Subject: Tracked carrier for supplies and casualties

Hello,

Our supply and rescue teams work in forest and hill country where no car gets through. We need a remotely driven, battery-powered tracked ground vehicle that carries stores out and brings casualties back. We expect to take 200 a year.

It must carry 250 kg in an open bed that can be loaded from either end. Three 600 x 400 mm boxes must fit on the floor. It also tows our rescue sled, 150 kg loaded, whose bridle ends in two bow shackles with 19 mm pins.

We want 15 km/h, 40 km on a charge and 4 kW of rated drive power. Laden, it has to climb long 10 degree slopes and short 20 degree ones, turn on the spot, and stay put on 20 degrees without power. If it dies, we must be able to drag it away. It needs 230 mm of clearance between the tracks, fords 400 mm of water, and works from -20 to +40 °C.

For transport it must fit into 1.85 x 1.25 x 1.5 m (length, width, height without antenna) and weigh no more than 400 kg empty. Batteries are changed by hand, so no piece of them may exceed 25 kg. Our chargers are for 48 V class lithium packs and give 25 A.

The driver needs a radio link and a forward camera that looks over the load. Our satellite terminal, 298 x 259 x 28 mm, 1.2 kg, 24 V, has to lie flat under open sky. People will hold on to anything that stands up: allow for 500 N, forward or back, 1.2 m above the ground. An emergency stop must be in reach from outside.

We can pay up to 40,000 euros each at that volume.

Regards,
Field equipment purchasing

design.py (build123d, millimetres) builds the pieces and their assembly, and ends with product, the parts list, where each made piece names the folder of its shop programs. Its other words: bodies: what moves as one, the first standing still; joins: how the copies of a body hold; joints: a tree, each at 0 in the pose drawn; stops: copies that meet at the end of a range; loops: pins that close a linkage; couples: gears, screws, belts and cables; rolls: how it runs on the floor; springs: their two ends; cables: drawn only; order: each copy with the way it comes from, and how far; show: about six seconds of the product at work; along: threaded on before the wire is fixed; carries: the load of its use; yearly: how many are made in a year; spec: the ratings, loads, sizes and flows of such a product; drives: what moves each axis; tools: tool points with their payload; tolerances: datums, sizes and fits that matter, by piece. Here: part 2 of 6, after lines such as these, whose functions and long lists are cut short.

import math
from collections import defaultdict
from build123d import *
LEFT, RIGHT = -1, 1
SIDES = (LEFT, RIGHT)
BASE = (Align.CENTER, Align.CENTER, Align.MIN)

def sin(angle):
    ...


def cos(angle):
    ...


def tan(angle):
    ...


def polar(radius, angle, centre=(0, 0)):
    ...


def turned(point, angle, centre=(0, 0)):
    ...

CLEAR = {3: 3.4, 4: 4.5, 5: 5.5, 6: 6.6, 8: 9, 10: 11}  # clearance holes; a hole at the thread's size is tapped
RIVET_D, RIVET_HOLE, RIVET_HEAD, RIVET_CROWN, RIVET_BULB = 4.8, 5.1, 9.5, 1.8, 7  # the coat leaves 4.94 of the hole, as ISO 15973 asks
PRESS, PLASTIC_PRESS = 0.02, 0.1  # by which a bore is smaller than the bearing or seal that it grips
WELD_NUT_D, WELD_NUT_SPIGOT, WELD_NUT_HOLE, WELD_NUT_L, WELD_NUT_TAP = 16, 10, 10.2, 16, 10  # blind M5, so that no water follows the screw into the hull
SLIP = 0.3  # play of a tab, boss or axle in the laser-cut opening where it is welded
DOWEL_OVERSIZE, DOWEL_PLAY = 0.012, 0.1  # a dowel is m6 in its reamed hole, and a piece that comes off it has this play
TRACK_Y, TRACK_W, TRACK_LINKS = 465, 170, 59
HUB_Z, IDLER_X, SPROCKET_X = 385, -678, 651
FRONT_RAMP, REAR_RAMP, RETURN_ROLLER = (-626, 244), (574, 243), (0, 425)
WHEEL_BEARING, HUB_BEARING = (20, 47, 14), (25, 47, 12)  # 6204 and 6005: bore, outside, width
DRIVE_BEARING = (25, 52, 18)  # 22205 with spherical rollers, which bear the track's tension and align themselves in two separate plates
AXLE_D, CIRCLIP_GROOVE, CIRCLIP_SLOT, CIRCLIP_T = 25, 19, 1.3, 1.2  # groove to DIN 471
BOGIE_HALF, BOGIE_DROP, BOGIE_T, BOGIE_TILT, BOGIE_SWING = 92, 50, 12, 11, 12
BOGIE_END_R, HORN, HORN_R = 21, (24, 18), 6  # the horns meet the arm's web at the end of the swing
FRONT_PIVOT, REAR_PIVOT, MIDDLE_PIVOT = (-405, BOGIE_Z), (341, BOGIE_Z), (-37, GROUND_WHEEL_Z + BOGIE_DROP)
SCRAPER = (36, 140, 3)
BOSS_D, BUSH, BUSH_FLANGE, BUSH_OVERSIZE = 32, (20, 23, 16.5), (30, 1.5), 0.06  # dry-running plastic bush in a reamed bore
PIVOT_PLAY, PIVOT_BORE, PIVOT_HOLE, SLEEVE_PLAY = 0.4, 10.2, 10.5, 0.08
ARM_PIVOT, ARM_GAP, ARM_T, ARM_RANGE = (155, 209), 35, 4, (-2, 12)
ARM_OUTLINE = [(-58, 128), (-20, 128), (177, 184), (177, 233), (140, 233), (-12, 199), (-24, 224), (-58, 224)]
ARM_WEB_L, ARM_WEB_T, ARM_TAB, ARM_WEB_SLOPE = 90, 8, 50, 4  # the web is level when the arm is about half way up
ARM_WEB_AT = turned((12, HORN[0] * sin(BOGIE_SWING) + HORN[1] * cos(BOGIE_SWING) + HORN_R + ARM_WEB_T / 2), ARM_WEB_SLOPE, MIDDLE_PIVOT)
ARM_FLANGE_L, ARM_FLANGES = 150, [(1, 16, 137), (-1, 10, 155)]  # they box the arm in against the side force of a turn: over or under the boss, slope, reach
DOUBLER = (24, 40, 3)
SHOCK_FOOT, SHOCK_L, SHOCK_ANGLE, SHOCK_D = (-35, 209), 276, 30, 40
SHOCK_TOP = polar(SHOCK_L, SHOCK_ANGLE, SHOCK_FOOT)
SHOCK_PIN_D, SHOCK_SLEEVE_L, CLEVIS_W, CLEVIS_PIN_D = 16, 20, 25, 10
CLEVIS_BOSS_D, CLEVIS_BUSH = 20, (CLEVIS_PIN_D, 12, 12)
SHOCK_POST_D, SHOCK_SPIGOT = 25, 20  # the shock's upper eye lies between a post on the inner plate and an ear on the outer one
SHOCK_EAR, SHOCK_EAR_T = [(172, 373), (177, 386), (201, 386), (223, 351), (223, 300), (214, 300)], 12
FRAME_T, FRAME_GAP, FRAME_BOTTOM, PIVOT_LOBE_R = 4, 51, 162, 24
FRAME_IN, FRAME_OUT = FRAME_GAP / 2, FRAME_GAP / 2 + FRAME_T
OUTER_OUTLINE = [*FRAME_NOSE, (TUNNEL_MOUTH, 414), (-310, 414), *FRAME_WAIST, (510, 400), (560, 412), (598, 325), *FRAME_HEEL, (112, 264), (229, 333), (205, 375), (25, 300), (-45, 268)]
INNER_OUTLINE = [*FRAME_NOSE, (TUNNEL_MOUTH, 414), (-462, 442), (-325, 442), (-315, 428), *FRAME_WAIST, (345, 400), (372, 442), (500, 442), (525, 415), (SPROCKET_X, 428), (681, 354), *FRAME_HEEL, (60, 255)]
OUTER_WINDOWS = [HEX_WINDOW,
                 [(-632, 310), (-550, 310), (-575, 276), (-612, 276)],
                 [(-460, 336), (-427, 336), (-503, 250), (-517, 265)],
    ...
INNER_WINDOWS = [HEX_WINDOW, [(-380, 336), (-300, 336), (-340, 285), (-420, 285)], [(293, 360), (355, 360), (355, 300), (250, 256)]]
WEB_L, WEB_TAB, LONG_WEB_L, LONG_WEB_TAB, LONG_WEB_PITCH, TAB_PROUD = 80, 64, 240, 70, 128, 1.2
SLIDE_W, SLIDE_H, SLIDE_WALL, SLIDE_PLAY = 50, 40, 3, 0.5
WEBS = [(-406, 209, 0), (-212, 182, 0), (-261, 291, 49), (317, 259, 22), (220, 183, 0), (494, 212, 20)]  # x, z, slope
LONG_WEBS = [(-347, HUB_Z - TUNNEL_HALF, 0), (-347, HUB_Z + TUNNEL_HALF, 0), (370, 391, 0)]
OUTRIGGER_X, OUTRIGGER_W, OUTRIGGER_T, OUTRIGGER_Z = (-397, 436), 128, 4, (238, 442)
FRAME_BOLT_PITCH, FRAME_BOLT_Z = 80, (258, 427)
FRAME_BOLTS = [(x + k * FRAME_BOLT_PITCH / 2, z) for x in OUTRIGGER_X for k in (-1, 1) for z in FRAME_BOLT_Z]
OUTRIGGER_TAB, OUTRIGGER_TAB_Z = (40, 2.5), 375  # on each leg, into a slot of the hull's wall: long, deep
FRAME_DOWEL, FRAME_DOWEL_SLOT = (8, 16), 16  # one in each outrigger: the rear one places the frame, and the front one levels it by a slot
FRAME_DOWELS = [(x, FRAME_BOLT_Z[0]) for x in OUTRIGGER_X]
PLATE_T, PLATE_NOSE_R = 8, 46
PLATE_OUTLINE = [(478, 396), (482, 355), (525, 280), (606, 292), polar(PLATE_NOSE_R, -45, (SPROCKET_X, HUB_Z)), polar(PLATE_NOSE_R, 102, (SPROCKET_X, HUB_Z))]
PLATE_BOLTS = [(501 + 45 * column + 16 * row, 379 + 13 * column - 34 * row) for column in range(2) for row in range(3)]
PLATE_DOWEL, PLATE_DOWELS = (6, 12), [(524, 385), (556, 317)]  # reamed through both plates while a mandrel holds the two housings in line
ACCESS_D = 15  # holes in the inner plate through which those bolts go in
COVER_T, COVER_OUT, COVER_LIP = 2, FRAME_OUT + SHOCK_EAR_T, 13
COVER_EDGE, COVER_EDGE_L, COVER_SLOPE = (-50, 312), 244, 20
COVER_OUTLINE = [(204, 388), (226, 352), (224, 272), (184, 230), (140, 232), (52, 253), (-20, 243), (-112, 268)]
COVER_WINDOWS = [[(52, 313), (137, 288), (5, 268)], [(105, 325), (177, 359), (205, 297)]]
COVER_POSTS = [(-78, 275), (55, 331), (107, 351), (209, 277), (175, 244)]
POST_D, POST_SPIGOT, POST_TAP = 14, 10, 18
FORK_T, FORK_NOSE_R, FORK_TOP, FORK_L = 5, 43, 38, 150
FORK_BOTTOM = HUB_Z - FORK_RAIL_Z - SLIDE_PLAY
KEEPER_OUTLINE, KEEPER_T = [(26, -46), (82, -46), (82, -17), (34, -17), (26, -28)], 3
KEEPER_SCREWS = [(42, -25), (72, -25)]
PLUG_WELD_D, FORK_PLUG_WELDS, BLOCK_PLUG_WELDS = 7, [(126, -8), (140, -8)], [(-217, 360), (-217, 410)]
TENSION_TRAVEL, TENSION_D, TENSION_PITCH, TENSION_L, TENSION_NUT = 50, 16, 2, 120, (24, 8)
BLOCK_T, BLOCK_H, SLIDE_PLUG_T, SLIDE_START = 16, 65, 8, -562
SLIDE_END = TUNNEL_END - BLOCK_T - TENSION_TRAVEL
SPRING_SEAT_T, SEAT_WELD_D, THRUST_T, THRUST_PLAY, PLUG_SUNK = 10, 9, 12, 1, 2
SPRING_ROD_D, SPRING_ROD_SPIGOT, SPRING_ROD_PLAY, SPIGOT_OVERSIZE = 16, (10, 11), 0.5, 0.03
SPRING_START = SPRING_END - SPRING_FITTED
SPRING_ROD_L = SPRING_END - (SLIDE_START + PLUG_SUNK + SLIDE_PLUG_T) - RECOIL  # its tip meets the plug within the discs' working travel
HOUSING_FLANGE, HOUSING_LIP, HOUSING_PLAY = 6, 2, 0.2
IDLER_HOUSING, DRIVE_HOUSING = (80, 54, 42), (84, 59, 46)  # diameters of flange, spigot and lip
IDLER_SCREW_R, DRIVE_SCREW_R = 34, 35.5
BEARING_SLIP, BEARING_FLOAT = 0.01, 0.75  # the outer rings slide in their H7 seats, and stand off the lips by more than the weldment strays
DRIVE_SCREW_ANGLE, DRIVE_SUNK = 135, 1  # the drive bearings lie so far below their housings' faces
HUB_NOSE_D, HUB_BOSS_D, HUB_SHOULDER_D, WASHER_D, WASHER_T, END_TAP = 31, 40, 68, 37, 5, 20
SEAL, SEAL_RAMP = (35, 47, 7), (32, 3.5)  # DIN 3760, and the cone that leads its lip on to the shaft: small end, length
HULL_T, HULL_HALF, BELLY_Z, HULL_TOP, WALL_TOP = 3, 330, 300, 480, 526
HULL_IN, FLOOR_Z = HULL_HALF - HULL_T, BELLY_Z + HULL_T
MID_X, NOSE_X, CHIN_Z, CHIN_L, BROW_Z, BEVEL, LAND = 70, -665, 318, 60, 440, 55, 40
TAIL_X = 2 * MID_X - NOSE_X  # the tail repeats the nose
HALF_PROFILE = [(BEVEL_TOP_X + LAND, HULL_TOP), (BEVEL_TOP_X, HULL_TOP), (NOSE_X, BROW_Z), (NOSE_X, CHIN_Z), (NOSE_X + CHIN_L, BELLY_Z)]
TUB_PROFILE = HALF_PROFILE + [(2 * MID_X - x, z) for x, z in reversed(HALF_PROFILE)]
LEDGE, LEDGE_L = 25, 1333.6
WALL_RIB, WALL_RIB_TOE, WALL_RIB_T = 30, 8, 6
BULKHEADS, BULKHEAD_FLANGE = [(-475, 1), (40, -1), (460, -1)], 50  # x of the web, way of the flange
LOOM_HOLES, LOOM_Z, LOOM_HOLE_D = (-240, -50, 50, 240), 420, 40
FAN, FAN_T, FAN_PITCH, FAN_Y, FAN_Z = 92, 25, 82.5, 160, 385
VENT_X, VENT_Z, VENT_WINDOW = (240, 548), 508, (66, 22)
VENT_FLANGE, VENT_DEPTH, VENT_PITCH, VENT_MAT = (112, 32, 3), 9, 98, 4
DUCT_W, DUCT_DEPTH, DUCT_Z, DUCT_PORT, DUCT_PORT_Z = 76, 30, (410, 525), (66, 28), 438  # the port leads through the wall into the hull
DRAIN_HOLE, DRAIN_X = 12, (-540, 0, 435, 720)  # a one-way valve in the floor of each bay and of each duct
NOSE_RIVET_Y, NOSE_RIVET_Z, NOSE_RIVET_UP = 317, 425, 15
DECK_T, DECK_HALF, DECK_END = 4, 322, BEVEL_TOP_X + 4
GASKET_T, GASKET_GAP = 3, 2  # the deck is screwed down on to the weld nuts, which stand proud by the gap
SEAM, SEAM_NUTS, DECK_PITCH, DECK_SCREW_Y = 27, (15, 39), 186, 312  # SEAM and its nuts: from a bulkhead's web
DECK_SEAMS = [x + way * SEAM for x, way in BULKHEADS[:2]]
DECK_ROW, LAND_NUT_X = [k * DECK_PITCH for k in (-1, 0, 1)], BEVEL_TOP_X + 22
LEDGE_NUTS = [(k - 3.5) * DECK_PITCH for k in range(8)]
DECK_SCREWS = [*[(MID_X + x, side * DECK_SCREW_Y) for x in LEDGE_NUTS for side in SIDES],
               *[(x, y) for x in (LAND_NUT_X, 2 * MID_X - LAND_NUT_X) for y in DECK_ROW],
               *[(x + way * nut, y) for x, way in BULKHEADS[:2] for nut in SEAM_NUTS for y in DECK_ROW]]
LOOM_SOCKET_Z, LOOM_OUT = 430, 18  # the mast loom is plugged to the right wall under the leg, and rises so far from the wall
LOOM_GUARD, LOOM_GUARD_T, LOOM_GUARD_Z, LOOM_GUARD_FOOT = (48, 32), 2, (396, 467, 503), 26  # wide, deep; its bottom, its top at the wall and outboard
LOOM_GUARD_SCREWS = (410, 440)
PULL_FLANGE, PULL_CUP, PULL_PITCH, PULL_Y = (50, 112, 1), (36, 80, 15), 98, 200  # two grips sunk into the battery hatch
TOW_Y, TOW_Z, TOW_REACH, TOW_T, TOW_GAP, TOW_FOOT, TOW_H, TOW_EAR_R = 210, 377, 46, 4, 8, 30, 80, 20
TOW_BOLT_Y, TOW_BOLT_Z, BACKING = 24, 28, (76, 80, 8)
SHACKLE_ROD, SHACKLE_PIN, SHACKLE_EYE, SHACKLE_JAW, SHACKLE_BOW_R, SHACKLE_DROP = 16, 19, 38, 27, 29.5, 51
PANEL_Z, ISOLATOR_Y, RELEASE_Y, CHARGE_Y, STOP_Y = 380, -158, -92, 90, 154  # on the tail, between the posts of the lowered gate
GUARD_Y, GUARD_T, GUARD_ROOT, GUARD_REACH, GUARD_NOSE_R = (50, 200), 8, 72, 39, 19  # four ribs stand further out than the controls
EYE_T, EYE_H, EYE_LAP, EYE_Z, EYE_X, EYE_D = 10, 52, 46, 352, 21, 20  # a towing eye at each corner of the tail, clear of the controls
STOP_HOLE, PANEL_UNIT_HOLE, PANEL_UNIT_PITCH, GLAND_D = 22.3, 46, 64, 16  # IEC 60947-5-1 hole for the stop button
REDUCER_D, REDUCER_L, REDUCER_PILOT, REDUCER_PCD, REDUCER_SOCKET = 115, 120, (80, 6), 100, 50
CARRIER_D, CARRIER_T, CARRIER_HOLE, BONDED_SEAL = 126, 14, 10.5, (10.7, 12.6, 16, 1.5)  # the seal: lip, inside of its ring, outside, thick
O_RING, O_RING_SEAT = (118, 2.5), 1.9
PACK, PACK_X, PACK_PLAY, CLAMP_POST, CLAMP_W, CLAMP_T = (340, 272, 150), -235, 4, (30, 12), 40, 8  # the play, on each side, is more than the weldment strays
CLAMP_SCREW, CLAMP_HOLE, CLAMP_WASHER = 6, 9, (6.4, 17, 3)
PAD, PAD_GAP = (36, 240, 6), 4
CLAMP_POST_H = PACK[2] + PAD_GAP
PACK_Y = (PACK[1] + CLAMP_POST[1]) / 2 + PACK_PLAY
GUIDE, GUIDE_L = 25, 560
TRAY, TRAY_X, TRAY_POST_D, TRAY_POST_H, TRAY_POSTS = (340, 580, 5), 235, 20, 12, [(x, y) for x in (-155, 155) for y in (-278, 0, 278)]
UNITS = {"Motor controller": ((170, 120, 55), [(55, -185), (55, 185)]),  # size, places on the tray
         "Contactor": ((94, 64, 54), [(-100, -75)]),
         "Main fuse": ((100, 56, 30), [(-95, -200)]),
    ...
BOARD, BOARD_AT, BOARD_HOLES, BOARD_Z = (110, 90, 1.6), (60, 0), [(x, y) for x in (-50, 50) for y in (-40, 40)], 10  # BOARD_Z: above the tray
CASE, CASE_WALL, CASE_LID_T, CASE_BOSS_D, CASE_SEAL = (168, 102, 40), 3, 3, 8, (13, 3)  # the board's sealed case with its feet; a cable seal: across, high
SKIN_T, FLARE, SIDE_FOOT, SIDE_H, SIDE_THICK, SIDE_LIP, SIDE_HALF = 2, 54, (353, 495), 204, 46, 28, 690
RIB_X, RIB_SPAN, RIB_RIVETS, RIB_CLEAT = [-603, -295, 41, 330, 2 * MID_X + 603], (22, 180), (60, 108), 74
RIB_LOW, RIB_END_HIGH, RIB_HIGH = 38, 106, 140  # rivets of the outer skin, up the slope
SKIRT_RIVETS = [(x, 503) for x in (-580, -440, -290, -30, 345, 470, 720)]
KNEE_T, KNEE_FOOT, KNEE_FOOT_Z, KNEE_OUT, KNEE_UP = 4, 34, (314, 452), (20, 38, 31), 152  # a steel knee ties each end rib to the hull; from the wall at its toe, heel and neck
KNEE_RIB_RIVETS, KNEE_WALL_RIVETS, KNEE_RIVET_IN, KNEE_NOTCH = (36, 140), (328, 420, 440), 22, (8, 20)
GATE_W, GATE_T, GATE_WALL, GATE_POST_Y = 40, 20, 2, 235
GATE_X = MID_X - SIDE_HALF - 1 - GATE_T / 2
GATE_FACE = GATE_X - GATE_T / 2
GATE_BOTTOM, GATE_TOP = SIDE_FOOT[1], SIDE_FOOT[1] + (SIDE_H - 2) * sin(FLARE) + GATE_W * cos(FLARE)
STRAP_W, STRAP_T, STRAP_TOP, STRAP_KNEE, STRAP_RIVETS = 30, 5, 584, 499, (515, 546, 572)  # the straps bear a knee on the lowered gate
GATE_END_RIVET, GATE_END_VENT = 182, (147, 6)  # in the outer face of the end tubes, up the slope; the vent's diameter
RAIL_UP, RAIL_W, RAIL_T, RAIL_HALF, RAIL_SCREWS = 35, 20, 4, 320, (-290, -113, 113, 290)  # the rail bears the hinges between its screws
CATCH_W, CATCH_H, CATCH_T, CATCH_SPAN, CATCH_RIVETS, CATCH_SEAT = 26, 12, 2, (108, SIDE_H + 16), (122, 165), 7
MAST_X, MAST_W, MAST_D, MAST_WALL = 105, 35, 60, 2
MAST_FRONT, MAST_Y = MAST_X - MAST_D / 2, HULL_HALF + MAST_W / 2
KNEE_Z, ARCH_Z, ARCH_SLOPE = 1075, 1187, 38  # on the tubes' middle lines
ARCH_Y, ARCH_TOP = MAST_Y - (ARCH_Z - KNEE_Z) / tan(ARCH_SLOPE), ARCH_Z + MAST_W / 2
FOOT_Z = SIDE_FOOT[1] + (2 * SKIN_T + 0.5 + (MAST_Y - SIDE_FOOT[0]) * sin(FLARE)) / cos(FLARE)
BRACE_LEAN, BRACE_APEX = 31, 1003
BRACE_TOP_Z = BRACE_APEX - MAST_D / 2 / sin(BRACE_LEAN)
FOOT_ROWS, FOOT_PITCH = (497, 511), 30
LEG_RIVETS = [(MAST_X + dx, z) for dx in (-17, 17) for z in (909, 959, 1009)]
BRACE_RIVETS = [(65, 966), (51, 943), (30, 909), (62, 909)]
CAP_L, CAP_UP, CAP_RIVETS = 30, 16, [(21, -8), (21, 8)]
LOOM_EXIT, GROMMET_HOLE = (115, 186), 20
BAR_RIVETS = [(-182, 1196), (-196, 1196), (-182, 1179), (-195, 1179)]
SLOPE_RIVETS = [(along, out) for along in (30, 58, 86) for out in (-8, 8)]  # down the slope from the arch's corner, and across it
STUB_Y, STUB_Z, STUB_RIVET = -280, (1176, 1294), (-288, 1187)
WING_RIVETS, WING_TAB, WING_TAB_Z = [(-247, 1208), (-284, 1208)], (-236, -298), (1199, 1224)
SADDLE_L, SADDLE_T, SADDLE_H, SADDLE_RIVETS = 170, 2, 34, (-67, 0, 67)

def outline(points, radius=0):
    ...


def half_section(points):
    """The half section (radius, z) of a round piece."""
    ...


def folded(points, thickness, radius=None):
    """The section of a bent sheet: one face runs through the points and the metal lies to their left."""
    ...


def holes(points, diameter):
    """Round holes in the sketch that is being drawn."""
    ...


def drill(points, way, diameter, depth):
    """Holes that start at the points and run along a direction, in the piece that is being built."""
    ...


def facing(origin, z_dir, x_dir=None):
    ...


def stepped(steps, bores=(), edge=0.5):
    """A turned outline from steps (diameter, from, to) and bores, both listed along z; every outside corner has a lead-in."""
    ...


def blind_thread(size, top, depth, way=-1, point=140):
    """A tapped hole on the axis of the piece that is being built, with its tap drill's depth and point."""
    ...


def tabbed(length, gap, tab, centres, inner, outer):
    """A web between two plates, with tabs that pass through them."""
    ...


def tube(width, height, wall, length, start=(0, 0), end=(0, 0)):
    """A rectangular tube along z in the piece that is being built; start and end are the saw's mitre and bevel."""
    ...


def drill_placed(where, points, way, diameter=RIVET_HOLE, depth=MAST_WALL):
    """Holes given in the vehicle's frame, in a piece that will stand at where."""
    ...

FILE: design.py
def housing_profile(diameters, bearing, seat):
    (flange, spigot, lip), end = diameters, seat + HOUSING_LIP
    return stepped([(flange, 0, HOUSING_FLANGE), (spigot, HOUSING_FLANGE, end)], [(bearing[1] + BEARING_SLIP, 0, seat), (lip, seat, end)])


IDLER_HOUSING_PROFILE = housing_profile(IDLER_HOUSING, HUB_BEARING, HUB_BEARING[2])
DRIVE_HOUSING_PROFILE = housing_profile(DRIVE_HOUSING, DRIVE_BEARING, DRIVE_SUNK + DRIVE_BEARING[2] + BEARING_FLOAT)


def bearing_housing(profile, radius, hole):
    with BuildPart() as housing:
        revolve(half_section(profile), Axis.Z)
        drill([(way * radius, 0, 0) for way in (-1, 1)], (0, 0, 1), hole, HOUSING_FLANGE)
    return housing.part


def make_idler_housing():
    return bearing_housing(IDLER_HOUSING_PROFILE, IDLER_SCREW_R, 5)


def make_drive_housing():
    return bearing_housing(DRIVE_HOUSING_PROFILE, DRIVE_SCREW_R, CLEAR[5])


# ================================================================ suspension
def make_bogie_beam():
    """The pivot is the origin."""
    ends = [(way * BOGIE_HALF, -BOGIE_DROP) for way in (-1, 1)]
    top, arch = HORN[1] + HORN_R, SCRAPER[2] / 2 - BOGIE_DROP
    half = [(HORN[0], top), (HORN[0] + HORN_R, HORN[1]), (HORN[0] + HORN_R, -2), polar(BOGIE_END_R, 65, ends[1]), polar(BOGIE_END_R, 230, ends[1]), (SCRAPER[0] / 2 + 8, arch)]
    with BuildPart() as beam:
        with BuildSketch():
            Polygon(*half, *[(-x, y) for x, y in reversed(half)], align=None)
            with Locations(*ends):
                Circle(BOGIE_END_R)
            with Locations(HORN, (-HORN[0], HORN[1])):
                Circle(HORN_R)
            holes(ends, AXLE_D + SLIP)
            holes([(0, 0)], BOSS_D + SLIP)
        extrude(amount=BOGIE_T)
    return beam.part


def make_scraper():
    with BuildPart() as scraper:
        extrude(outline([(a * SCRAPER[0] / 2, b * SCRAPER[1] / 2) for a, b in ((-1, -1), (1, -1), (1, 1), (-1, 1))], 4), amount=SCRAPER[2])
    return scraper.part


def boss_half(gap):
    return (gap - PIVOT_PLAY) / 2 - BUSH_FLANGE[1]


def boss_profile(gap):
    return stepped([(BOSS_D, -boss_half(gap), boss_half(gap))], [(BUSH[1], -boss_half(gap), boss_half(gap))])


def sleeve_profile(gap):
    """The bolt clamps the sleeve between the two plates, and the bushes turn on it."""
    return stepped([(BUSH[0] - SLEEVE_PLAY, -gap / 2, gap / 2)], [(PIVOT_BORE, -gap / 2, gap / 2)])


LONG_BOSS_PROFILE, SHORT_BOSS_PROFILE = boss_profile(FRAME_GAP), boss_profile(ARM_GAP)
LONG_SLEEVE_PROFILE, SHORT_SLEEVE_PROFILE = sleeve_profile(FRAME_GAP), sleeve_profile(ARM_GAP)


def turned_piece(profile):
    with BuildPart() as piece:
        revolve(half_section(profile), Axis.Z)
    return piece.part


def make_long_boss():
    return turned_piece(LONG_BOSS_PROFILE)


def make_short_boss():
    return turned_piece(SHORT_BOSS_PROFILE)


def make_long_sleeve():
    return turned_piece(LONG_SLEEVE_PROFILE)


def make_short_sleeve():
    return turned_piece(SHORT_SLEEVE_PROFILE)


def make_arm_plate():
    with BuildPart() as plate:
        with BuildSketch():
            add(outline(ARM_OUTLINE, 12))
            holes([ARM_PIVOT], BOSS_D + SLIP)
            holes([MIDDLE_PIVOT], PIVOT_BORE)
            holes([SHOCK_FOOT], CLEVIS_BOSS_D + SLIP)
            with Locations(Pos(*ARM_WEB_AT) * Rot(0, 0, ARM_WEB_SLOPE)):
                Rectangle(ARM_TAB + SLIP, ARM_WEB_T + SLIP, mode=Mode.SUBTRACT)
        extrude(amount=ARM_T)
    return plate.part


def make_arm_web():
    with BuildPart() as web:
        extrude(tabbed(ARM_WEB_L, ARM_GAP, ARM_TAB, [0], ARM_T + TAB_PROUD, ARM_T + TAB_PROUD), amount=ARM_WEB_T)
    return web.part


def make_arm_flange():
    """It lies on the boss and between the two arm plates, and is welded to both along its length"""
    with BuildPart() as flange:
        with BuildSketch():
            Rectangle(ARM_FLANGE_L, ARM_GAP)
        extrude(amount=ARM_T)
    return flange.part


def make_pivot_doubler():
    with BuildPart() as plate:
        with BuildSketch():
            with Locations((0, -6)):
                RectangleRounded(*DOUBLER[:2], 3)
            holes([(0, 0)], CLEAR[10])
        extrude(amount=DOUBLER[2])
    return plate.part


CLEVIS_BOSS_PROFILE = stepped([(CLEVIS_BOSS_D, -CLEVIS_BUSH[2] / 2, CLEVIS_BUSH[2] / 2)], [(CLEVIS_BUSH[1], -CLEVIS_BUSH[2] / 2, CLEVIS_BUSH[2] / 2)])
SHOCK_POST_END = FRAME_IN + FRAME_OUT - SHOCK_SLEEVE_L
SHOCK_POST_PROFILE = stepped([(SHOCK_SPIGOT, -FRAME_T, 0), (SHOCK_POST_D, 0, SHOCK_POST_END)], edge=0.4)
COVER_POST_H = COVER_OUT - FRAME_OUT
COVER_POST_PROFILE = stepped([(POST_SPIGOT, -FRAME_T, 0), (POST_D, 0, COVER_POST_H)])


def make_shock_post():
    with BuildPart() as post:
        revolve(half_section(SHOCK_POST_PROFILE), Axis.Z)
        blind_thread(10, SHOCK_POST_END, END_TAP)
    return post.part


def make_shock_ear():
    """It bridges the end of the shock's slot in the outer plate, under the cover"""
    with BuildPart() as ear:
        with BuildSketch():
            add(outline(SHOCK_EAR, 3))
            holes([SHOCK_TOP], PIVOT_HOLE)
        extrude(amount=SHOCK_EAR_T)
    return ear.part


def make_clevis_boss():
    return turned_piece(CLEVIS_BOSS_PROFILE)


def make_cover_post():
    with BuildPart() as post:
        revolve(half_section(COVER_POST_PROFILE), Axis.Z)
        drill([(0, 0, COVER_POST_H)], (0, 0, -1), 6, COVER_POST_H + FRAME_T)
    return post.part


def make_left_shock_cover():
    """Drawn as seen from the left, its outside on top; the lip along the upper edge turns in toward the frame."""
    edge = Pos(*COVER_EDGE) * Rot(0, 0, COVER_SLOPE)
    ends = [turned((along, -2 * COVER_T - 1), COVER_SLOPE, COVER_EDGE) for along in (0, COVER_EDGE_L)]
    with BuildPart() as cover:
        with BuildSketch():
            Polygon(*ends, *COVER_OUTLINE, align=None)
            for window in COVER_WINDOWS:
                add(outline(window, 1.5), mode=Mode.SUBTRACT)
            holes(COVER_POSTS, CLEAR[6])
            holes([SHOCK_TOP], CLEAR[10])
        extrude(amount=COVER_T)
        lip = folded([(0, COVER_T - COVER_LIP), (0, COVER_T), (-2 * COVER_T - 2, COVER_T)], COVER_T)
        extrude(edge * (Plane.YZ * lip), amount=COVER_EDGE_L)
    return cover.part


def make_right_shock_cover():
    with BuildPart() as cover:
        add(make_left_shock_cover())
        mirror(about=Plane.XY.offset(COVER_T / 2), mode=Mode.REPLACE)
    return cover.part


# ================================================================ track frames
def frame_sketch(edge, windows):
    """What both plates of a frame have: pivots, axle holes and the slots for the webs' tabs."""
    with BuildSketch() as plate:
        add(outline(edge, 4))
        with Locations(FRONT_PIVOT, REAR_PIVOT):
            Circle(PIVOT_LOBE_R)
        for window in windows:
            add(outline(window, 2), mode=Mode.SUBTRACT)
        holes([FRONT_PIVOT, REAR_PIVOT, ARM_PIVOT], PIVOT_HOLE)
        holes([FRONT_RAMP, REAR_RAMP, RETURN_ROLLER], AXLE_D + SLIP)
        with Locations(*[Pos(x, z) * Rot(0, 0, slope) for x, z, slope in WEBS]):
            Rectangle(WEB_TAB + SLIP, FRAME_T + SLIP, mode=Mode.SUBTRACT)
        with Locations(*[(x + way * LONG_WEB_PITCH / 2, z) for x, z, _ in LONG_WEBS for way in (-1, 1)]):
            Rectangle(LONG_WEB_TAB + SLIP, FRAME_T + SLIP, mode=Mode.SUBTRACT)
    return plate.sketch


def drive_screws():
    return [polar(DRIVE_SCREW_R, DRIVE_SCREW_ANGLE + turn, (SPROCKET_X, HUB_Z)) for turn in (0, 180)]


def make_outer_frame_plate():
    with BuildPart() as plate:
        with BuildSketch():
            add(frame_sketch(OUTER_OUTLINE, OUTER_WINDOWS))
            holes(COVER_POSTS, POST_SPIGOT + SLIP)
            holes(PLATE_BOLTS, CLEAR[8])
            holes(PLATE_DOWELS, PLATE_DOWEL[0])
            holes(BLOCK_PLUG_WELDS, PLUG_WELD_D)
        extrude(amount=FRAME_T)
    return plate.part


def make_inner_frame_plate():
    with BuildPart() as plate:
        with BuildSketch():
            add(frame_sketch(INNER_OUTLINE, INNER_WINDOWS))
            with Locations((SPROCKET_X, HUB_Z)):
                Circle(PLATE_NOSE_R)
            holes([(SPROCKET_X, HUB_Z)], DRIVE_HOUSING[1] + HOUSING_PLAY)
            holes(drive_screws(), 5)
            holes(FRAME_BOLTS, CLEAR[10])
            holes(FRAME_DOWELS[1:], FRAME_DOWEL[0] + DOWEL_PLAY)
            with Locations(FRAME_DOWELS[0]):
                SlotOverall(FRAME_DOWEL_SLOT, FRAME_DOWEL[0] + 2 * DOWEL_PLAY, mode=Mode.SUBTRACT)
            holes(PLATE_BOLTS, ACCESS_D)
            holes([SHOCK_TOP], SHOCK_SPIGOT + SLIP)
        extrude(amount=FRAME_T)
    return plate.part


def make_frame_web():
    with BuildPart() as web:
        extrude(tabbed(WEB_L, FRAME_GAP, WEB_TAB, [0], FRAME_T, FRAME_T + TAB_PROUD), amount=FRAME_T)
    return web.part


def make_long_frame_web():
    with BuildPart() as web:
        extrude(tabbed(LONG_WEB_L, FRAME_GAP, LONG_WEB_TAB, [-LONG_WEB_PITCH / 2, LONG_WEB_PITCH / 2], FRAME_T, FRAME_T + TAB_PROUD), amount=FRAME_T)
    return web.part


def make_tension_block():
    with BuildPart() as block:
        with BuildSketch():
            Rectangle(FRAME_GAP, BLOCK_H)
            holes([(0, 0)], TENSION_D)
        extrude(amount=BLOCK_T)
    return block.part


def make_bearing_plate():
    with BuildPart() as plate:
        with BuildSketch() as flat:
            Polygon(*PLATE_OUTLINE, align=None)
            fillet(flat.vertices().sort_by(Axis.X)[:4], 8)
            with Locations((SPROCKET_X, HUB_Z)):
                Circle(PLATE_NOSE_R)
            holes([(SPROCKET_X, HUB_Z)], DRIVE_HOUSING[1] + HOUSING_PLAY)
            holes(drive_screws(), 5)
            holes(PLATE_BOLTS, 8)
            holes(PLATE_DOWELS, PLATE_DOWEL[0])
        extrude(amount=PLATE_T)
    return plate.part


def make_fork_plate():
    """The idler's axis is the origin; the lower edge runs over the frame's rail."""
    with BuildPart() as plate:
        with BuildSketch():
            Circle(FORK_NOSE_R)
            Rectangle(FORK_L, 2 * FORK_NOSE_R, align=(Align.MIN, Align.CENTER))
            with Locations((0, -FORK_BOTTOM)):
                Rectangle(3 * FORK_L, FORK_BOTTOM + FORK_TOP, align=(Align.CENTER, Align.MIN), mode=Mode.INTERSECT)
            holes([(0, 0)], IDLER_HOUSING[1] + HOUSING_PLAY)
            holes([(-IDLER_SCREW_R, 0), (IDLER_SCREW_R, 0)], CLEAR[5])
            holes(FORK_PLUG_WELDS, PLUG_WELD_D)
            holes(KEEPER_SCREWS, 5)
        extrude(amount=FORK_T)
    return plate.part


def make_fork_keeper():
    with BuildPart() as keeper:
        with BuildSketch():
            add(outline(KEEPER_OUTLINE, 3))
            holes(KEEPER_SCREWS, CLEAR[5])
        extrude(amount=KEEPER_T)
    return keeper.part


def slide_insert(play, thickness, bore=0):
    """A plate across the inside of the slide tube"""
    with BuildPart() as plate:
        with BuildSketch():
            RectangleRounded(SLIDE_W - 2 * SLIDE_WALL - play, SLIDE_H - 2 * SLIDE_WALL - play, 3)
            if bore:
                holes([(0, 0)], bore)
        extrude(amount=thickness)
    return plate.part


def make_slide_plug():
    """It is welded into the tube's mouth, keeps the mud out and stops the recoil."""
    return slide_insert(SLIP, SLIDE_PLUG_T)


def make_spring_seat():
    """It is plug-welded through the top and the bottom of the tube, and guides the rod."""
    return slide_insert(SLIP, SPRING_SEAT_T, SPRING_ROD_D + SPRING_ROD_PLAY)


def make_thrust_plate():
    """It slides in the tube, between the tension screw's tip and the spring."""
    return slide_insert(THRUST_PLAY, THRUST_T, SPRING_ROD_SPIGOT[0])


SPRING_ROD_PROFILE = stepped([(SPRING_ROD_D, -SPRING_ROD_L, 0), (SPRING_ROD_SPIGOT[0] + SPIGOT_OVERSIZE, 0, SPRING_ROD_SPIGOT[1])], edge=0.8)


def make_spring_rod():
    """Its hard skin guides the discs, and its spigot is pressed into the thrust plate"""
    return turned_piece(SPRING_ROD_PROFILE)


# ================================================================ sawn tubes: width, height, wall, length, (mitre, bevel) at the start and at the end
KNEE_MITRE, ARCH_MITRE = (90 - ARCH_SLOPE) / 2, ARCH_SLOPE / 2
GATE_MITRE = FLARE / 2
GATE_END_START = GATE_W / 2 * tan(GATE_MITRE)
GATE_END_Y = SIDE_FOOT[0] - GATE_W / sin(FLARE)  # inner edge of a gate's end tube, at the gate's foot
MAST_TUBE, GATE_TUBE = (MAST_W, MAST_D, MAST_WALL), (GATE_W, GATE_T, GATE_WALL)
SLIDE_CUT = (SLIDE_W, SLIDE_H, SLIDE_WALL, SLIDE_END - SLIDE_START)
LEG_CUT = (*MAST_TUBE, KNEE_Z - FOOT_Z, (FLARE, 0), (KNEE_MITRE, 0))
SLOPE_CUT = (*MAST_TUBE, (ARCH_Z - KNEE_Z) / sin(ARCH_SLOPE), (-KNEE_MITRE, 0), (ARCH_MITRE, 0))
BAR_CUT = (*MAST_TUBE, 2 * ARCH_Y, (-ARCH_MITRE, 0), (ARCH_MITRE, 0))
STUB_CUT = (*MAST_TUBE, STUB_Z[1] - STUB_Z[0])
BRACE_L = (BRACE_TOP_Z - FOOT_Z) / cos(BRACE_LEAN)
BRACE_FOOT_X = MAST_FRONT - BRACE_L * sin(BRACE_LEAN)
BRACE_MITRE = math.degrees(math.atan(tan(FLARE) / cos(BRACE_LEAN)))
BRACE_CUT = {side: (*MAST_TUBE, BRACE_L, (BRACE_MITRE, -side * BRACE_LEAN), (0, side * (90 - BRACE_LEAN))) for side in SIDES}
BOTTOM_RAIL_CUT = (*GATE_TUBE, 2 * (SIDE_FOOT[0] - GATE_END_START), (-GATE_MITRE, 0), (GATE_MITRE, 0))
TOP_RAIL_CUT = (*GATE_TUBE, 2 * (GATE_END_Y + (GATE_TOP - GATE_W / 2 - GATE_BOTTOM) / tan(FLARE)), (FLARE - 90, 0), (90 - FLARE, 0))
GATE_END_CUT = (*GATE_TUBE, SIDE_H - 2 - GATE_END_START, (-GATE_MITRE, 0))
POST_CUT = (*GATE_TUBE, GATE_TOP - GATE_BOTTOM - 2 * GATE_W)
RIB_CUT = (*GATE_TUBE, RIB_SPAN[1] - RIB_SPAN[0])


def on_flare(side, x, up, inward=0):
    """A point of a bed side: up its slope from the foot, and inward from its outer face."""
    y, z = turned((up, inward), FLARE, SIDE_FOOT)
    return x, side * y, z


def up_flare(side):
    return 0, side * cos(FLARE), sin(FLARE)


def off_flare(side):
    return 0, side * sin(FLARE), -cos(FLARE)


def leg_at(side):
    return facing((MAST_X, side * MAST_Y, FOOT_Z), (0, 0, 1), (0, side, 0))


def slope_at(side):
    return facing((MAST_X, side * MAST_Y, KNEE_Z), (0, -side * cos(ARCH_SLOPE), sin(ARCH_SLOPE)), (0, side * sin(ARCH_SLOPE), cos(ARCH_SLOPE)))


def brace_at(side):
    return facing((BRACE_FOOT_X, side * MAST_Y, FOOT_Z), (sin(BRACE_LEAN), 0, cos(BRACE_LEAN)), (0, side, 0))


def gate_end_at(side):
    return facing(on_flare(side, GATE_X, GATE_END_START, GATE_W / 2), up_flare(side), off_flare(side))


BAR_AT = facing((MAST_X, -ARCH_Y, ARCH_Z), (0, 1, 0), (0, 0, 1))
STUB_AT = facing((MAST_X, STUB_Y, STUB_Z[0]), (0, 0, 1), (0, 1, 0))
BOTTOM_RAIL_AT = facing((GATE_X, -BOTTOM_RAIL_CUT[3] / 2, GATE_BOTTOM + GATE_W / 2), (0, 1, 0), (0, 0, -1))
TOP_RAIL_AT = facing((GATE_X, -TOP_RAIL_CUT[3] / 2, GATE_TOP - GATE_W / 2), (0, 1, 0), (0, 0, 1))
CAP_FRAME = facing((MAST_FRONT, 0, BRACE_APEX), (-cos(BRACE_LEAN), 0, sin(BRACE_LEAN)), (-sin(BRACE_LEAN), 0, -cos(BRACE_LEAN)))
SHOULDER_SLOPE_RIVETS = [turned((-along, out), ARCH_SLOPE, (-ARCH_Y, ARCH_Z)) for along, out in SLOPE_RIVETS]
SADDLE_RIVET_Z = ARCH_Z

def brace_x(z):
    """The middle of a brace at that height."""
    return MAST_FRONT - (BRACE_TOP_Z - z) * tan(BRACE_LEAN)


LEG_FOOT_RIVETS = [(MAST_X + way * FOOT_PITCH / 2, z) for z in FOOT_ROWS for way in (-1, 1)]
BRACE_FOOT_RIVETS = [(brace_x(z) + way * FOOT_PITCH / 2, z) for z in FOOT_ROWS for way in (-1, 1)]


def drill_gusset_rivets(where, side, rivets):
    for face in (-1, 1):
        drill_placed(where, [(x, side * MAST_Y + face * MAST_W / 2, z) for x, z in rivets], (0, -face, 0))


def drill_both_faces(where, rivets):
    for face in (-1, 1):
        drill_placed(where, [(MAST_X + face * MAST_D / 2, y, z) for y, z in rivets], (-face, 0, 0))


def make_slide_tube():
    with BuildPart() as slide:
        tube(*SLIDE_CUT)
        for way in (-1, 1):
            drill([(0, way * SLIDE_H / 2, SPRING_START - SPRING_SEAT_T / 2 - SLIDE_START)], (0, -way, 0), SEAT_WELD_D, SLIDE_WALL)
    return slide.part


def make_mast_leg():
    with BuildPart() as leg:
        tube(*LEG_CUT)
        drill_gusset_rivets(leg_at(LEFT), LEFT, LEG_RIVETS)
        drill_placed(leg_at(LEFT), [(x, -HULL_HALF, z) for x, z in LEG_FOOT_RIVETS], (0, -1, 0))
    return leg.part


def mast_brace(side):
    with BuildPart() as brace:
        tube(*BRACE_CUT[side])
        drill_gusset_rivets(brace_at(side), side, BRACE_RIVETS)
        drill_placed(brace_at(side), [(x, side * HULL_HALF, z) for x, z in BRACE_FOOT_RIVETS], (0, side, 0))
        drill_placed(brace_at(side), [(Pos(0, side * MAST_Y) * CAP_FRAME * Pos(point)).position for point in CAP_RIVETS], (cos(BRACE_LEAN), 0, -sin(BRACE_LEAN)))
    return brace.part


def make_left_mast_brace():
    return mast_brace(LEFT)


def make_right_mast_brace():
    return mast_brace(RIGHT)


def make_right_arch_slope():
    with BuildPart() as slope:
        tube(*SLOPE_CUT)
    return slope.part


def make_left_arch_slope():
    with BuildPart() as slope:
        tube(*SLOPE_CUT)
        drill_both_faces(slope_at(LEFT), SHOULDER_SLOPE_RIVETS)
    return slope.part


def make_arch_bar():
    with BuildPart() as bar:
        tube(*BAR_CUT)
        drill_both_faces(BAR_AT, BAR_RIVETS + [(y, SADDLE_RIVET_Z) for y in SADDLE_RIVETS])
        drill_placed(BAR_AT, [(*LOOM_EXIT, ARCH_TOP)], (0, 0, -1), GROMMET_HOLE)
    return bar.part


def make_terminal_post():
    with BuildPart() as post:
        tube(*STUB_CUT)
        drill_both_faces(STUB_AT, [STUB_RIVET, WING_RIVETS[1]])
    return post.part


def make_gate_bottom_rail():
    with BuildPart() as rail:
        tube(*BOTTOM_RAIL_CUT)
        drill_placed(BOTTOM_RAIL_AT, [(GATE_FACE, side * GATE_POST_Y, STRAP_RIVETS[0]) for side in SIDES], (1, 0, 0))
    return rail.part


def make_gate_top_rail():
    with BuildPart() as rail:
        tube(*TOP_RAIL_CUT)
    return rail.part


def gate_end(side):
    with BuildPart() as end:
        tube(*GATE_END_CUT)
        drill_placed(gate_end_at(side), [on_flare(side, GATE_FACE, up, SIDE_THICK / 2) for up in CATCH_RIVETS], (1, 0, 0))
        for up, diameter in ((GATE_END_RIVET, RIVET_HOLE), GATE_END_VENT):
            drill_placed(gate_end_at(side), [on_flare(side, GATE_X, up)], -Vector(off_flare(side)), diameter, GATE_WALL)
    return end.part


def make_gate_end_a():
    return gate_end(LEFT)


def make_gate_end_b():
    return gate_end(RIGHT)


def make_gate_post():
    with BuildPart() as post:
        tube(*POST_CUT)
    return post.part


def make_gate_hinge_post():
    with BuildPart() as post:
        tube(*POST_CUT)
        drill([(0, GATE_T / 2, z - GATE_BOTTOM - GATE_W) for z in STRAP_RIVETS[1:]], (0, -1, 0), RIVET_HOLE, GATE_WALL)
    return post.part


def make_side_rib():
    """It lies between the two skins of a bed side"""
    with BuildPart() as rib:
        tube(*RIB_CUT)
        for way, heights in ((-1, (*RIB_RIVETS, RIB_CLEAT)), (1, (RIB_LOW, RIB_END_HIGH, RIB_HIGH))):
            drill([(way * GATE_W / 2, 0, up - RIB_SPAN[0]) for up in heights], (-way, 0, 0), RIVET_HOLE, GATE_WALL)
            drill([(0, way * GATE_T / 2, up - RIB_SPAN[0]) for up in KNEE_RIB_RIVETS], (0, -way, 0), RIVET_HOLE, GATE_WALL)
    return rib.part


def angle_bar(leg, length):
    """Equal steel angle along z, its corner on the axis."""
    with BuildPart() as bar:
        extrude(outline([(0, 0), (leg, 0), (leg, HULL_T), (HULL_T, HULL_T), (HULL_T, leg), (0, leg)]), amount=length)
    return bar.part


def make_deck_ledge():
    with BuildPart() as ledge:
        add(angle_bar(LEDGE, LEDGE_L))
        drill([(HULL_IN - DECK_SCREW_Y, 0, LEDGE_L / 2 + z) for z in LEDGE_NUTS], (0, 1, 0), WELD_NUT_HOLE, HULL_T)
    return ledge.part


def make_pack_guide():
    return angle_bar(GUIDE, GUIDE_L)


# ================================================================ hull
def on_bevel(up, y, out=0):
    x, z = turned((up, out), BEVEL, (NOSE_X, BROW_Z))
    return x, y, z


BEVEL_NORMAL = (-sin(BEVEL), 0, cos(BEVEL))
ENDS = {"front": Location(), "rear": Pos(2 * MID_X, 0, 0) * Rot(0, 0, 180)}  # the tail repeats the nose, turned about the middle
TOW_BOLTS = [(a * TOW_BOLT_Y, b * TOW_BOLT_Z) for a in (-1, 1) for b in (-1, 1)]
REDUCER_SCREWS = [polar(REDUCER_PCD / 2, 45 + 90 * k) for k in range(4)]
FAN_SCREWS = [(a * FAN_PITCH / 2, b * FAN_PITCH / 2) for a in (-1, 1) for b in (-1, 1)]
PANEL_SCREWS = [(y, PANEL_Z + way * PANEL_UNIT_PITCH / 2) for y in (ISOLATOR_Y, CHARGE_Y) for way in (-1, 1)]
VENT_SCREWS = [(x + way * VENT_PITCH / 2, VENT_Z) for x in VENT_X for way in (-1, 1)]
LOOM_GUARD_SCREW_X = MAST_X + LOOM_GUARD[0] / 2 + LOOM_GUARD_FOOT - 10
LOOM_GUARD_NUTS = [(LOOM_GUARD_SCREW_X, z) for z in LOOM_GUARD_SCREWS]
NOSE_RIVETS = {(-1, 0, 0): [(NOSE_X, side * NOSE_RIVET_Y, NOSE_RIVET_Z) for side in SIDES], BEVEL_NORMAL: [on_bevel(NOSE_RIVET_UP, side * NOSE_RIVET_Y) for side in SIDES]}
KNEE_X = RIB_X[0] - GATE_T / 2 - KNEE_T
KNEE_FOOT_RIVETS = [(x, z) for x in (KNEE_X + KNEE_RIVET_IN, 2 * MID_X - KNEE_X - KNEE_RIVET_IN) for z in KNEE_WALL_RIVETS]
WALL_RIVETS = SKIRT_RIVETS + LEG_FOOT_RIVETS + BRACE_FOOT_RIVETS


def make_hull_tub():
    """Nose, belly and tail in one strip between the two walls."""
    with BuildPart() as tub:
        extrude(Plane.XZ * folded(TUB_PROFILE, HULL_T), amount=HULL_IN, both=True)
        drill([(NOSE_X, side * TOW_Y + y, TOW_Z + z) for side in SIDES for y, z in TOW_BOLTS], (1, 0, 0), CLEAR[8], HULL_T)
        for end in ENDS.values():
            drill([(end * Pos(on_bevel(RAIL_UP, y))).position for y in RAIL_SCREWS], Plane(end).from_local_coords(-Vector(BEVEL_NORMAL)) - end.position, WELD_NUT_HOLE, HULL_T)
            drill([(end * Pos(LAND_NUT_X, y, HULL_TOP)).position for y in DECK_ROW], (0, 0, -1), WELD_NUT_HOLE, HULL_T)
        for y, size in ((STOP_Y, STOP_HOLE), (ISOLATOR_Y, PANEL_UNIT_HOLE), (CHARGE_Y, PANEL_UNIT_HOLE), (RELEASE_Y, GLAND_D + 0.4)):
            drill([(TAIL_X, y, PANEL_Z)], (-1, 0, 0), size, HULL_T)
        drill([(TAIL_X, y, z) for y, z in PANEL_SCREWS], (-1, 0, 0), WELD_NUT_HOLE, HULL_T)
        for normal, points in NOSE_RIVETS.items():
            drill(points, -Vector(normal), RIVET_HOLE, HULL_T)
        drill([(x, 0, BELLY_Z) for x in DRAIN_X], (0, 0, 1), DRAIN_HOLE, HULL_T)
        with Locations(*[(TAIL_X, side * HULL_IN, EYE_Z) for side in SIDES]):
            Box(4 * HULL_T, 2 * EYE_T + SLIP, EYE_H + SLIP, mode=Mode.SUBTRACT)
    return tub.part


def hull_wall(side):
    """It stands above the deck to carry the bed side and the mast."""
    half = len(HALF_PROFILE)
    upstand = [(MID_X + SIDE_HALF, HULL_TOP), (MID_X + SIDE_HALF, WALL_TOP), (MID_X - SIDE_HALF, WALL_TOP), (MID_X - SIDE_HALF, HULL_TOP)]
    with BuildPart() as wall:
        with BuildSketch():
            add(outline(TUB_PROFILE[1:2 * half - 1] + upstand, 3))
            holes([(SPROCKET_X, HUB_Z)], REDUCER_PILOT[0] + HOUSING_PLAY)
            holes([(SPROCKET_X + x, HUB_Z + z) for x, z in REDUCER_SCREWS], CLEAR[10])
            holes(WALL_RIVETS + KNEE_FOOT_RIVETS, RIVET_HOLE)
            holes(VENT_SCREWS, WELD_NUT_HOLE)
            for window, z in ((VENT_WINDOW, VENT_Z), (DUCT_PORT, DUCT_PORT_Z)):
                with Locations(*[(x, z) for x in VENT_X]):
                    RectangleRounded(*window, 5, mode=Mode.SUBTRACT)
            with Locations(*[(x + way * (OUTRIGGER_W - OUTRIGGER_T) / 2, OUTRIGGER_TAB_Z) for x in OUTRIGGER_X for way in (-1, 1)]):
                Rectangle(OUTRIGGER_T + SLIP, OUTRIGGER_TAB[0] + SLIP, mode=Mode.SUBTRACT)
            if side == RIGHT:
                holes([(MAST_X, LOOM_SOCKET_Z)], GLAND_D + 0.4)
                holes(LOOM_GUARD_NUTS, WELD_NUT_HOLE)
        extrude(amount=HULL_T)
    return wall.part


def make_left_hull_wall():
    return hull_wall(LEFT)


def make_right_hull_wall():
    return hull_wall(RIGHT)


def make_loom_guard():
    """It covers the mast loom from its plug to the bed's side, and is open below to drain; the wall is y = 0"""
    (wide, deep), (low, at_wall, outboard), bend = LOOM_GUARD, LOOM_GUARD_Z, 2 * LOOM_GUARD_T + 0.5
    inside, back = wide / 2 - LOOM_GUARD_T, deep - LOOM_GUARD_T
    section = folded([(-inside, 0), (-inside, back), (inside, back), (inside, 0), (wide / 2 + LOOM_GUARD_FOOT, 0)], LOOM_GUARD_T)
    slope = [(0, at_wall), (bend, at_wall), (deep - bend, outboard), (0, outboard)]
    with BuildPart() as guard:
        extrude(Plane.XY.offset(low) * section, amount=outboard - low, dir=(0, 0, 1))
        extrude(Plane.YZ * outline(slope), amount=wide + LOOM_GUARD_FOOT, both=True, mode=Mode.SUBTRACT)
        drill([(LOOM_GUARD_SCREW_X - MAST_X, 0, z) for z in LOOM_GUARD_SCREWS], (0, 1, 0), CLEAR[5], LOOM_GUARD_T)
    return guard.part


def make_tail_guard():
    """The tail is x = 0"""
    nose = (GUARD_REACH - GUARD_NOSE_R, 0)
    with BuildPart() as guard:
        with BuildSketch():
            Polygon((0, -GUARD_ROOT / 2), (6, -GUARD_ROOT / 2), polar(GUARD_NOSE_R, -41, nose), polar(GUARD_NOSE_R, 41, nose), (6, GUARD_ROOT / 2), (0, GUARD_ROOT / 2), align=None)
            with Locations(nose):
                Circle(GUARD_NOSE_R)
        extrude(amount=GUARD_T)
    return guard.part


def make_tow_eye():
    """It passes through the tail at x = 0, is welded round there and along its lap on the wall, and takes a 19 mm shackle pin"""
    eye, nose, half = (EYE_X, 0), GUARD_REACH - EYE_X, EYE_H / 2
    with BuildPart() as plate:
        with BuildSketch():
            Polygon((-EYE_LAP, -half), (6, -half), polar(nose, -66, eye), polar(nose, 66, eye), (6, half), (-EYE_LAP, half), align=None)
            with Locations(eye):
                Circle(nose)
            holes([eye], EYE_D)
        extrude(amount=EYE_T)
    return plate.part


DUCT_SECTION = [(0, DUCT_Z[0]), (DUCT_DEPTH, DUCT_Z[0]), (DUCT_DEPTH, DUCT_Z[1]), (0, DUCT_Z[1])]
DUCT_DRAIN_Y = 12


def make_air_duct():
    """Floor, back and roof of a duct on the wall at y = 0. What rain passes the louvre falls by the port and leaves through the floor"""
    with BuildPart() as duct:
        extrude(Plane.YZ * folded(DUCT_SECTION, HULL_T), amount=DUCT_W / 2 - HULL_T, both=True)
        drill([(0, DUCT_DRAIN_Y, DUCT_Z[0])], (0, 0, 1), DRAIN_HOLE, HULL_T)
    return duct.part


def make_duct_cheek():
    """It closes one side of the duct, and is welded all round"""
    with BuildPart() as cheek:
        with BuildSketch() as flat:
            Polygon(*DUCT_SECTION, align=None)
            fillet(flat.vertices().group_by(Axis.X)[-1], 2 * HULL_T)
        extrude(amount=HULL_T)
    return cheek.part


def make_wall_rib():
    """It takes an outrigger's pull from the wall into floor and ledge; x runs inward from the wall."""
    under, top, clear = HULL_TOP - LEDGE - 0.5, HULL_TOP - HULL_T, HULL_T + 0.3
    foot = [(0, FLOOR_Z + 4), (4, FLOOR_Z), (WALL_RIB + WALL_RIB_TOE, FLOOR_Z), (WALL_RIB + WALL_RIB_TOE, FLOOR_Z + 4), (WALL_RIB, FLOOR_Z + WALL_RIB_TOE)]
    with BuildPart() as rib:
        extrude(outline([*foot, (WALL_RIB, under), (LEDGE - 3, top), (clear, top), (clear, under), (0, under)]), amount=WALL_RIB_T)
    return rib.part


def weld_nut_profile(proud):
    """The sheet's outer face is z = 0."""
    return stepped([(WELD_NUT_D, proud - WELD_NUT_L, -HULL_T), (WELD_NUT_SPIGOT, -HULL_T, proud)], edge=0.4)


def weld_nut(proud):
    with BuildPart() as nut:
        revolve(half_section(weld_nut_profile(proud)), Axis.Z)
        blind_thread(5, proud, WELD_NUT_TAP, point=118)
    return nut.part


def make_wall_nut():
    return weld_nut(0)


def make_deck_nut():
    return weld_nut(GASKET_GAP)


def bulkhead(fans):
    """The web stands across the hull at x = 0 and its flange, which bears the deck, points to +x"""
    with BuildPart() as web:
        extrude(Plane.XZ * folded([(BULKHEAD_FLANGE, HULL_TOP), (0, HULL_TOP), (0, FLOOR_Z)], HULL_T), amount=HULL_IN, both=True)
        with Locations(*[(0, side * HULL_IN, HULL_TOP) for side in SIDES]):
            Box(3 * BULKHEAD_FLANGE, 2 * LEDGE + 1, 2 * LEDGE + 1, mode=Mode.SUBTRACT)
        drill([(0, y, LOOM_Z) for y in LOOM_HOLES], (1, 0, 0), LOOM_HOLE_D, HULL_T)
        if fans:
            drill([(0, side * FAN_Y, FAN_Z) for side in SIDES], (1, 0, 0), FAN - 4, HULL_T)
            drill([(0, side * FAN_Y + y, FAN_Z + z) for side in SIDES for y, z in FAN_SCREWS], (1, 0, 0), CLEAR[4], HULL_T)
        else:
            drill([(x, y, HULL_TOP) for x in SEAM_NUTS for y in DECK_ROW], (0, 0, -1), WELD_NUT_HOLE, HULL_T)
    return web.part


def make_bulkhead():
    return bulkhead(fans=False)


def make_fan_bulkhead():
    return bulkhead(fans=True)


OUTRIGGER_REACH = TRACK_Y - FRAME_OUT - HULL_HALF


def make_outrigger():
    """Its legs are tabbed into the hull's wall at y = 0. The holes in its back, for the track frame, are placed from the reducer's bore after welding."""
    half, (low, high) = OUTRIGGER_W / 2, OUTRIGGER_Z
    with BuildPart() as bracket:
        extrude(Plane.XY.offset(low) * folded([(half, 0), (half, OUTRIGGER_REACH), (-half, OUTRIGGER_REACH), (-half, 0)], OUTRIGGER_T, 5), amount=high - low)
        extrude(Plane.YZ * outline([(0, low), (OUTRIGGER_REACH - 24, low), (0, BELLY_Z + 4)]), amount=half, both=True, mode=Mode.SUBTRACT)
        with Locations(*[(way * (half - OUTRIGGER_T / 2), 0, OUTRIGGER_TAB_Z) for way in (-1, 1)]):
            Box(OUTRIGGER_T, 2 * OUTRIGGER_TAB[1], OUTRIGGER_TAB[0])
        drill([(k * FRAME_BOLT_PITCH / 2, OUTRIGGER_REACH, z) for k in (-1, 1) for z in FRAME_BOLT_Z], (0, -1, 0), CLEAR[10], OUTRIGGER_T)
        drill([(0, OUTRIGGER_REACH, FRAME_BOLT_Z[0])], (0, -1, 0), FRAME_DOWEL[0], OUTRIGGER_T)
    return bracket.part


CARRIER_PROFILE = stepped([(O_RING[0], 0, O_RING_SEAT), (CARRIER_D, O_RING_SEAT, CARRIER_T)],
                          [(REDUCER_PILOT[0] + 0.05, 0, 4), (SEAL[0] + 6, 4, CARRIER_T - SEAL[2]), (SEAL[1] - PRESS, CARRIER_T - SEAL[2], CARRIER_T)])


def make_seal_carrier():
    """It is centred by the reducer's pilot, and the reducer's screws clamp the hull's wall between the two; an O-ring lies in its rim"""
    with BuildPart() as carrier:
        revolve(half_section(CARRIER_PROFILE), Axis.Z)
        drill([(x, y, 0) for x, y in REDUCER_SCREWS], (0, 0, 1), CARRIER_HOLE, CARRIER_T)
    return carrier.part


def make_tow_bracket():
    """The foot lies on the nose at x = 0 and the ear in y = 0 to TOW_T."""
    root = -3 * TOW_T - 2
    with BuildPart() as bracket:
        extrude(folded([(root, 0), (0, 0), (0, TOW_FOOT)], TOW_T, 5), amount=TOW_H / 2, both=True)
        with BuildSketch(Plane.XZ):
            Polygon((root, TOW_H / 2), polar(TOW_EAR_R, 125, (-TOW_REACH, 0)), polar(TOW_EAR_R, 235, (-TOW_REACH, 0)), (root, -TOW_H / 2), align=None)
            with Locations((-TOW_REACH, 0)):
                Circle(TOW_EAR_R)
            holes([(-TOW_REACH, 0)], SHACKLE_PIN + 0.6)
        extrude(amount=-TOW_T)
        fillet(bracket.edges().filter_by(Axis.X).group_by(Axis.Y)[-1], 6)
        drill([(0, TOW_BOLT_Y - TOW_GAP / 2, way * TOW_BOLT_Z) for way in (-1, 1)], (-1, 0, 0), CLEAR[8], TOW_T)
    return bracket.part


def make_tow_backing_plate():
    with BuildPart() as plate:
        with BuildSketch():
            RectangleRounded(*BACKING[:2], 8)
            holes(TOW_BOLTS, 8)
        extrude(amount=BACKING[2])
    return plate.part


PULLS = [(sum(DECK_SEAMS) / 2, side * PULL_Y) for side in SIDES]
PULL_RIVETS = [(x, y + way * PULL_PITCH / 2) for x, y in PULLS for way in (-1, 1)]


def deck_plate(start, end):
    with BuildPart() as plate:
        with BuildSketch():
            add(outline([(start, -DECK_HALF), (end, -DECK_HALF), (end, DECK_HALF), (start, DECK_HALF)], 3))
            holes([(x, y) for x, y in DECK_SCREWS if start < x < end], CLEAR[5] + 0.5)
        extrude(amount=DECK_T)
    return plate.part


def make_front_deck():
    return deck_plate(DECK_END, DECK_SEAMS[0] - 1)


def make_battery_hatch():
    with BuildPart() as hatch:
        add(deck_plate(DECK_SEAMS[0] + 1, DECK_SEAMS[1] - 1))
        with BuildSketch():
            with Locations(*PULLS):
                RectangleRounded(PULL_CUP[0] + 1, PULL_CUP[1] + 1, 6)
            with Locations(*PULL_RIVETS):
                Circle(RIVET_HOLE / 2)
        extrude(amount=DECK_T, mode=Mode.SUBTRACT)
    return hatch.part


def make_rear_deck():
    return deck_plate(DECK_SEAMS[1] + 1, 2 * MID_X - DECK_END)


def make_deck_gasket():
    """It lies on the ledges, the lands of the tub and the bulkheads' flanges"""
    bars = [HALF_PROFILE[0][0], *[x + way * k * BULKHEAD_FLANGE for x, way in BULKHEADS for k in sorted((0, 1), key=lambda k: k * way)], TUB_PROFILE[-1][0]]
    with BuildPart() as gasket:
        with BuildSketch():
            with Locations((MID_X, 0)):
                RectangleRounded(2 * (MID_X - DECK_END), 2 * DECK_HALF, 3)
            for start, end in zip(bars[::2], bars[1::2]):
                with Locations(((start + end) / 2, 0)):
                    RectangleRounded(end - start, 2 * (HULL_IN - LEDGE), 5, mode=Mode.SUBTRACT)
            holes(DECK_SCREWS, WELD_NUT_HOLE)
        extrude(amount=GASKET_T)
    return gasket.part


CLAMP_POSTS = [k * 2 * PACK_Y for k in (-1, 0, 1)]
TRAY_POST_PROFILE = stepped([(TRAY_POST_D, 0, TRAY_POST_H)], [(6, 0, TRAY_POST_H)])


def make_clamp_post():
    """It is welded at its narrow sides only, so that no bead lies under the packs."""
    with BuildPart() as post:
        Box(*CLAMP_POST, CLAMP_POST_H, align=BASE)
        blind_thread(CLAMP_SCREW, CLAMP_POST_H, POST_TAP, point=118)
    return post.part


def make_tray_post():
    return turned_piece(TRAY_POST_PROFILE)


def make_pack_clamp():
    """Its wide hole and forked ends take the screws wherever the welded posts stand"""
    with BuildPart() as bar:
        with BuildSketch():
            RectangleRounded(CLAMP_W, 2 * CLAMP_POSTS[-1] + CLAMP_WASHER[1], 5)
            holes([(0, 0)], CLAMP_HOLE)
            with Locations(*[(0, side * (CLAMP_POSTS[-1] + CLAMP_HOLE)) for side in SIDES]):
                SlotCenterToCenter(2 * CLAMP_HOLE, CLAMP_HOLE, rotation=90, mode=Mode.SUBTRACT)
        extrude(amount=CLAMP_T)
    return bar.part


def make_pack_pad():
    """It is stuck under the clamp, which squeezes it by a third."""
    with BuildPart() as pad:
        with BuildSketch():
            RectangleRounded(*PAD[:2], 4)
        extrude(amount=PAD[2])
    return pad.part


def unit_screws(size):
    """A wide unit has a screw at each corner of its foot, a narrow one at each end."""
    return [(a * (size[0] / 2 - 7), b) for a in (-1, 1) for b in ((-size[1] / 2 + 10, size[1] / 2 - 10) if size[1] > 100 else (0,))]


CASE_SCREWS = [(way * (CASE[0] / 2 - 7), 0) for way in (-1, 1)]


def make_equipment_tray():
    """It carries the switchgear and spreads the controllers' heat"""
    with BuildPart() as tray:
        with BuildSketch():
            RectangleRounded(*TRAY[:2], 8)
            holes(TRAY_POSTS, CLEAR[6])
            holes([(x + dx, y + dy) for size, places in UNITS.values() for x, y in places for dx, dy in unit_screws(size)], 5)
            holes([(BOARD_AT[0] + x, BOARD_AT[1] + y) for x, y in CASE_SCREWS], 5)
        extrude(amount=TRAY[2])
    return tray.part


def make_control_board():
    with BuildPart() as board:
        with BuildSketch():
            Rectangle(*BOARD[:2])
            holes(BOARD_HOLES, 3.2)
        extrude(amount=BOARD[2])
    return board.part
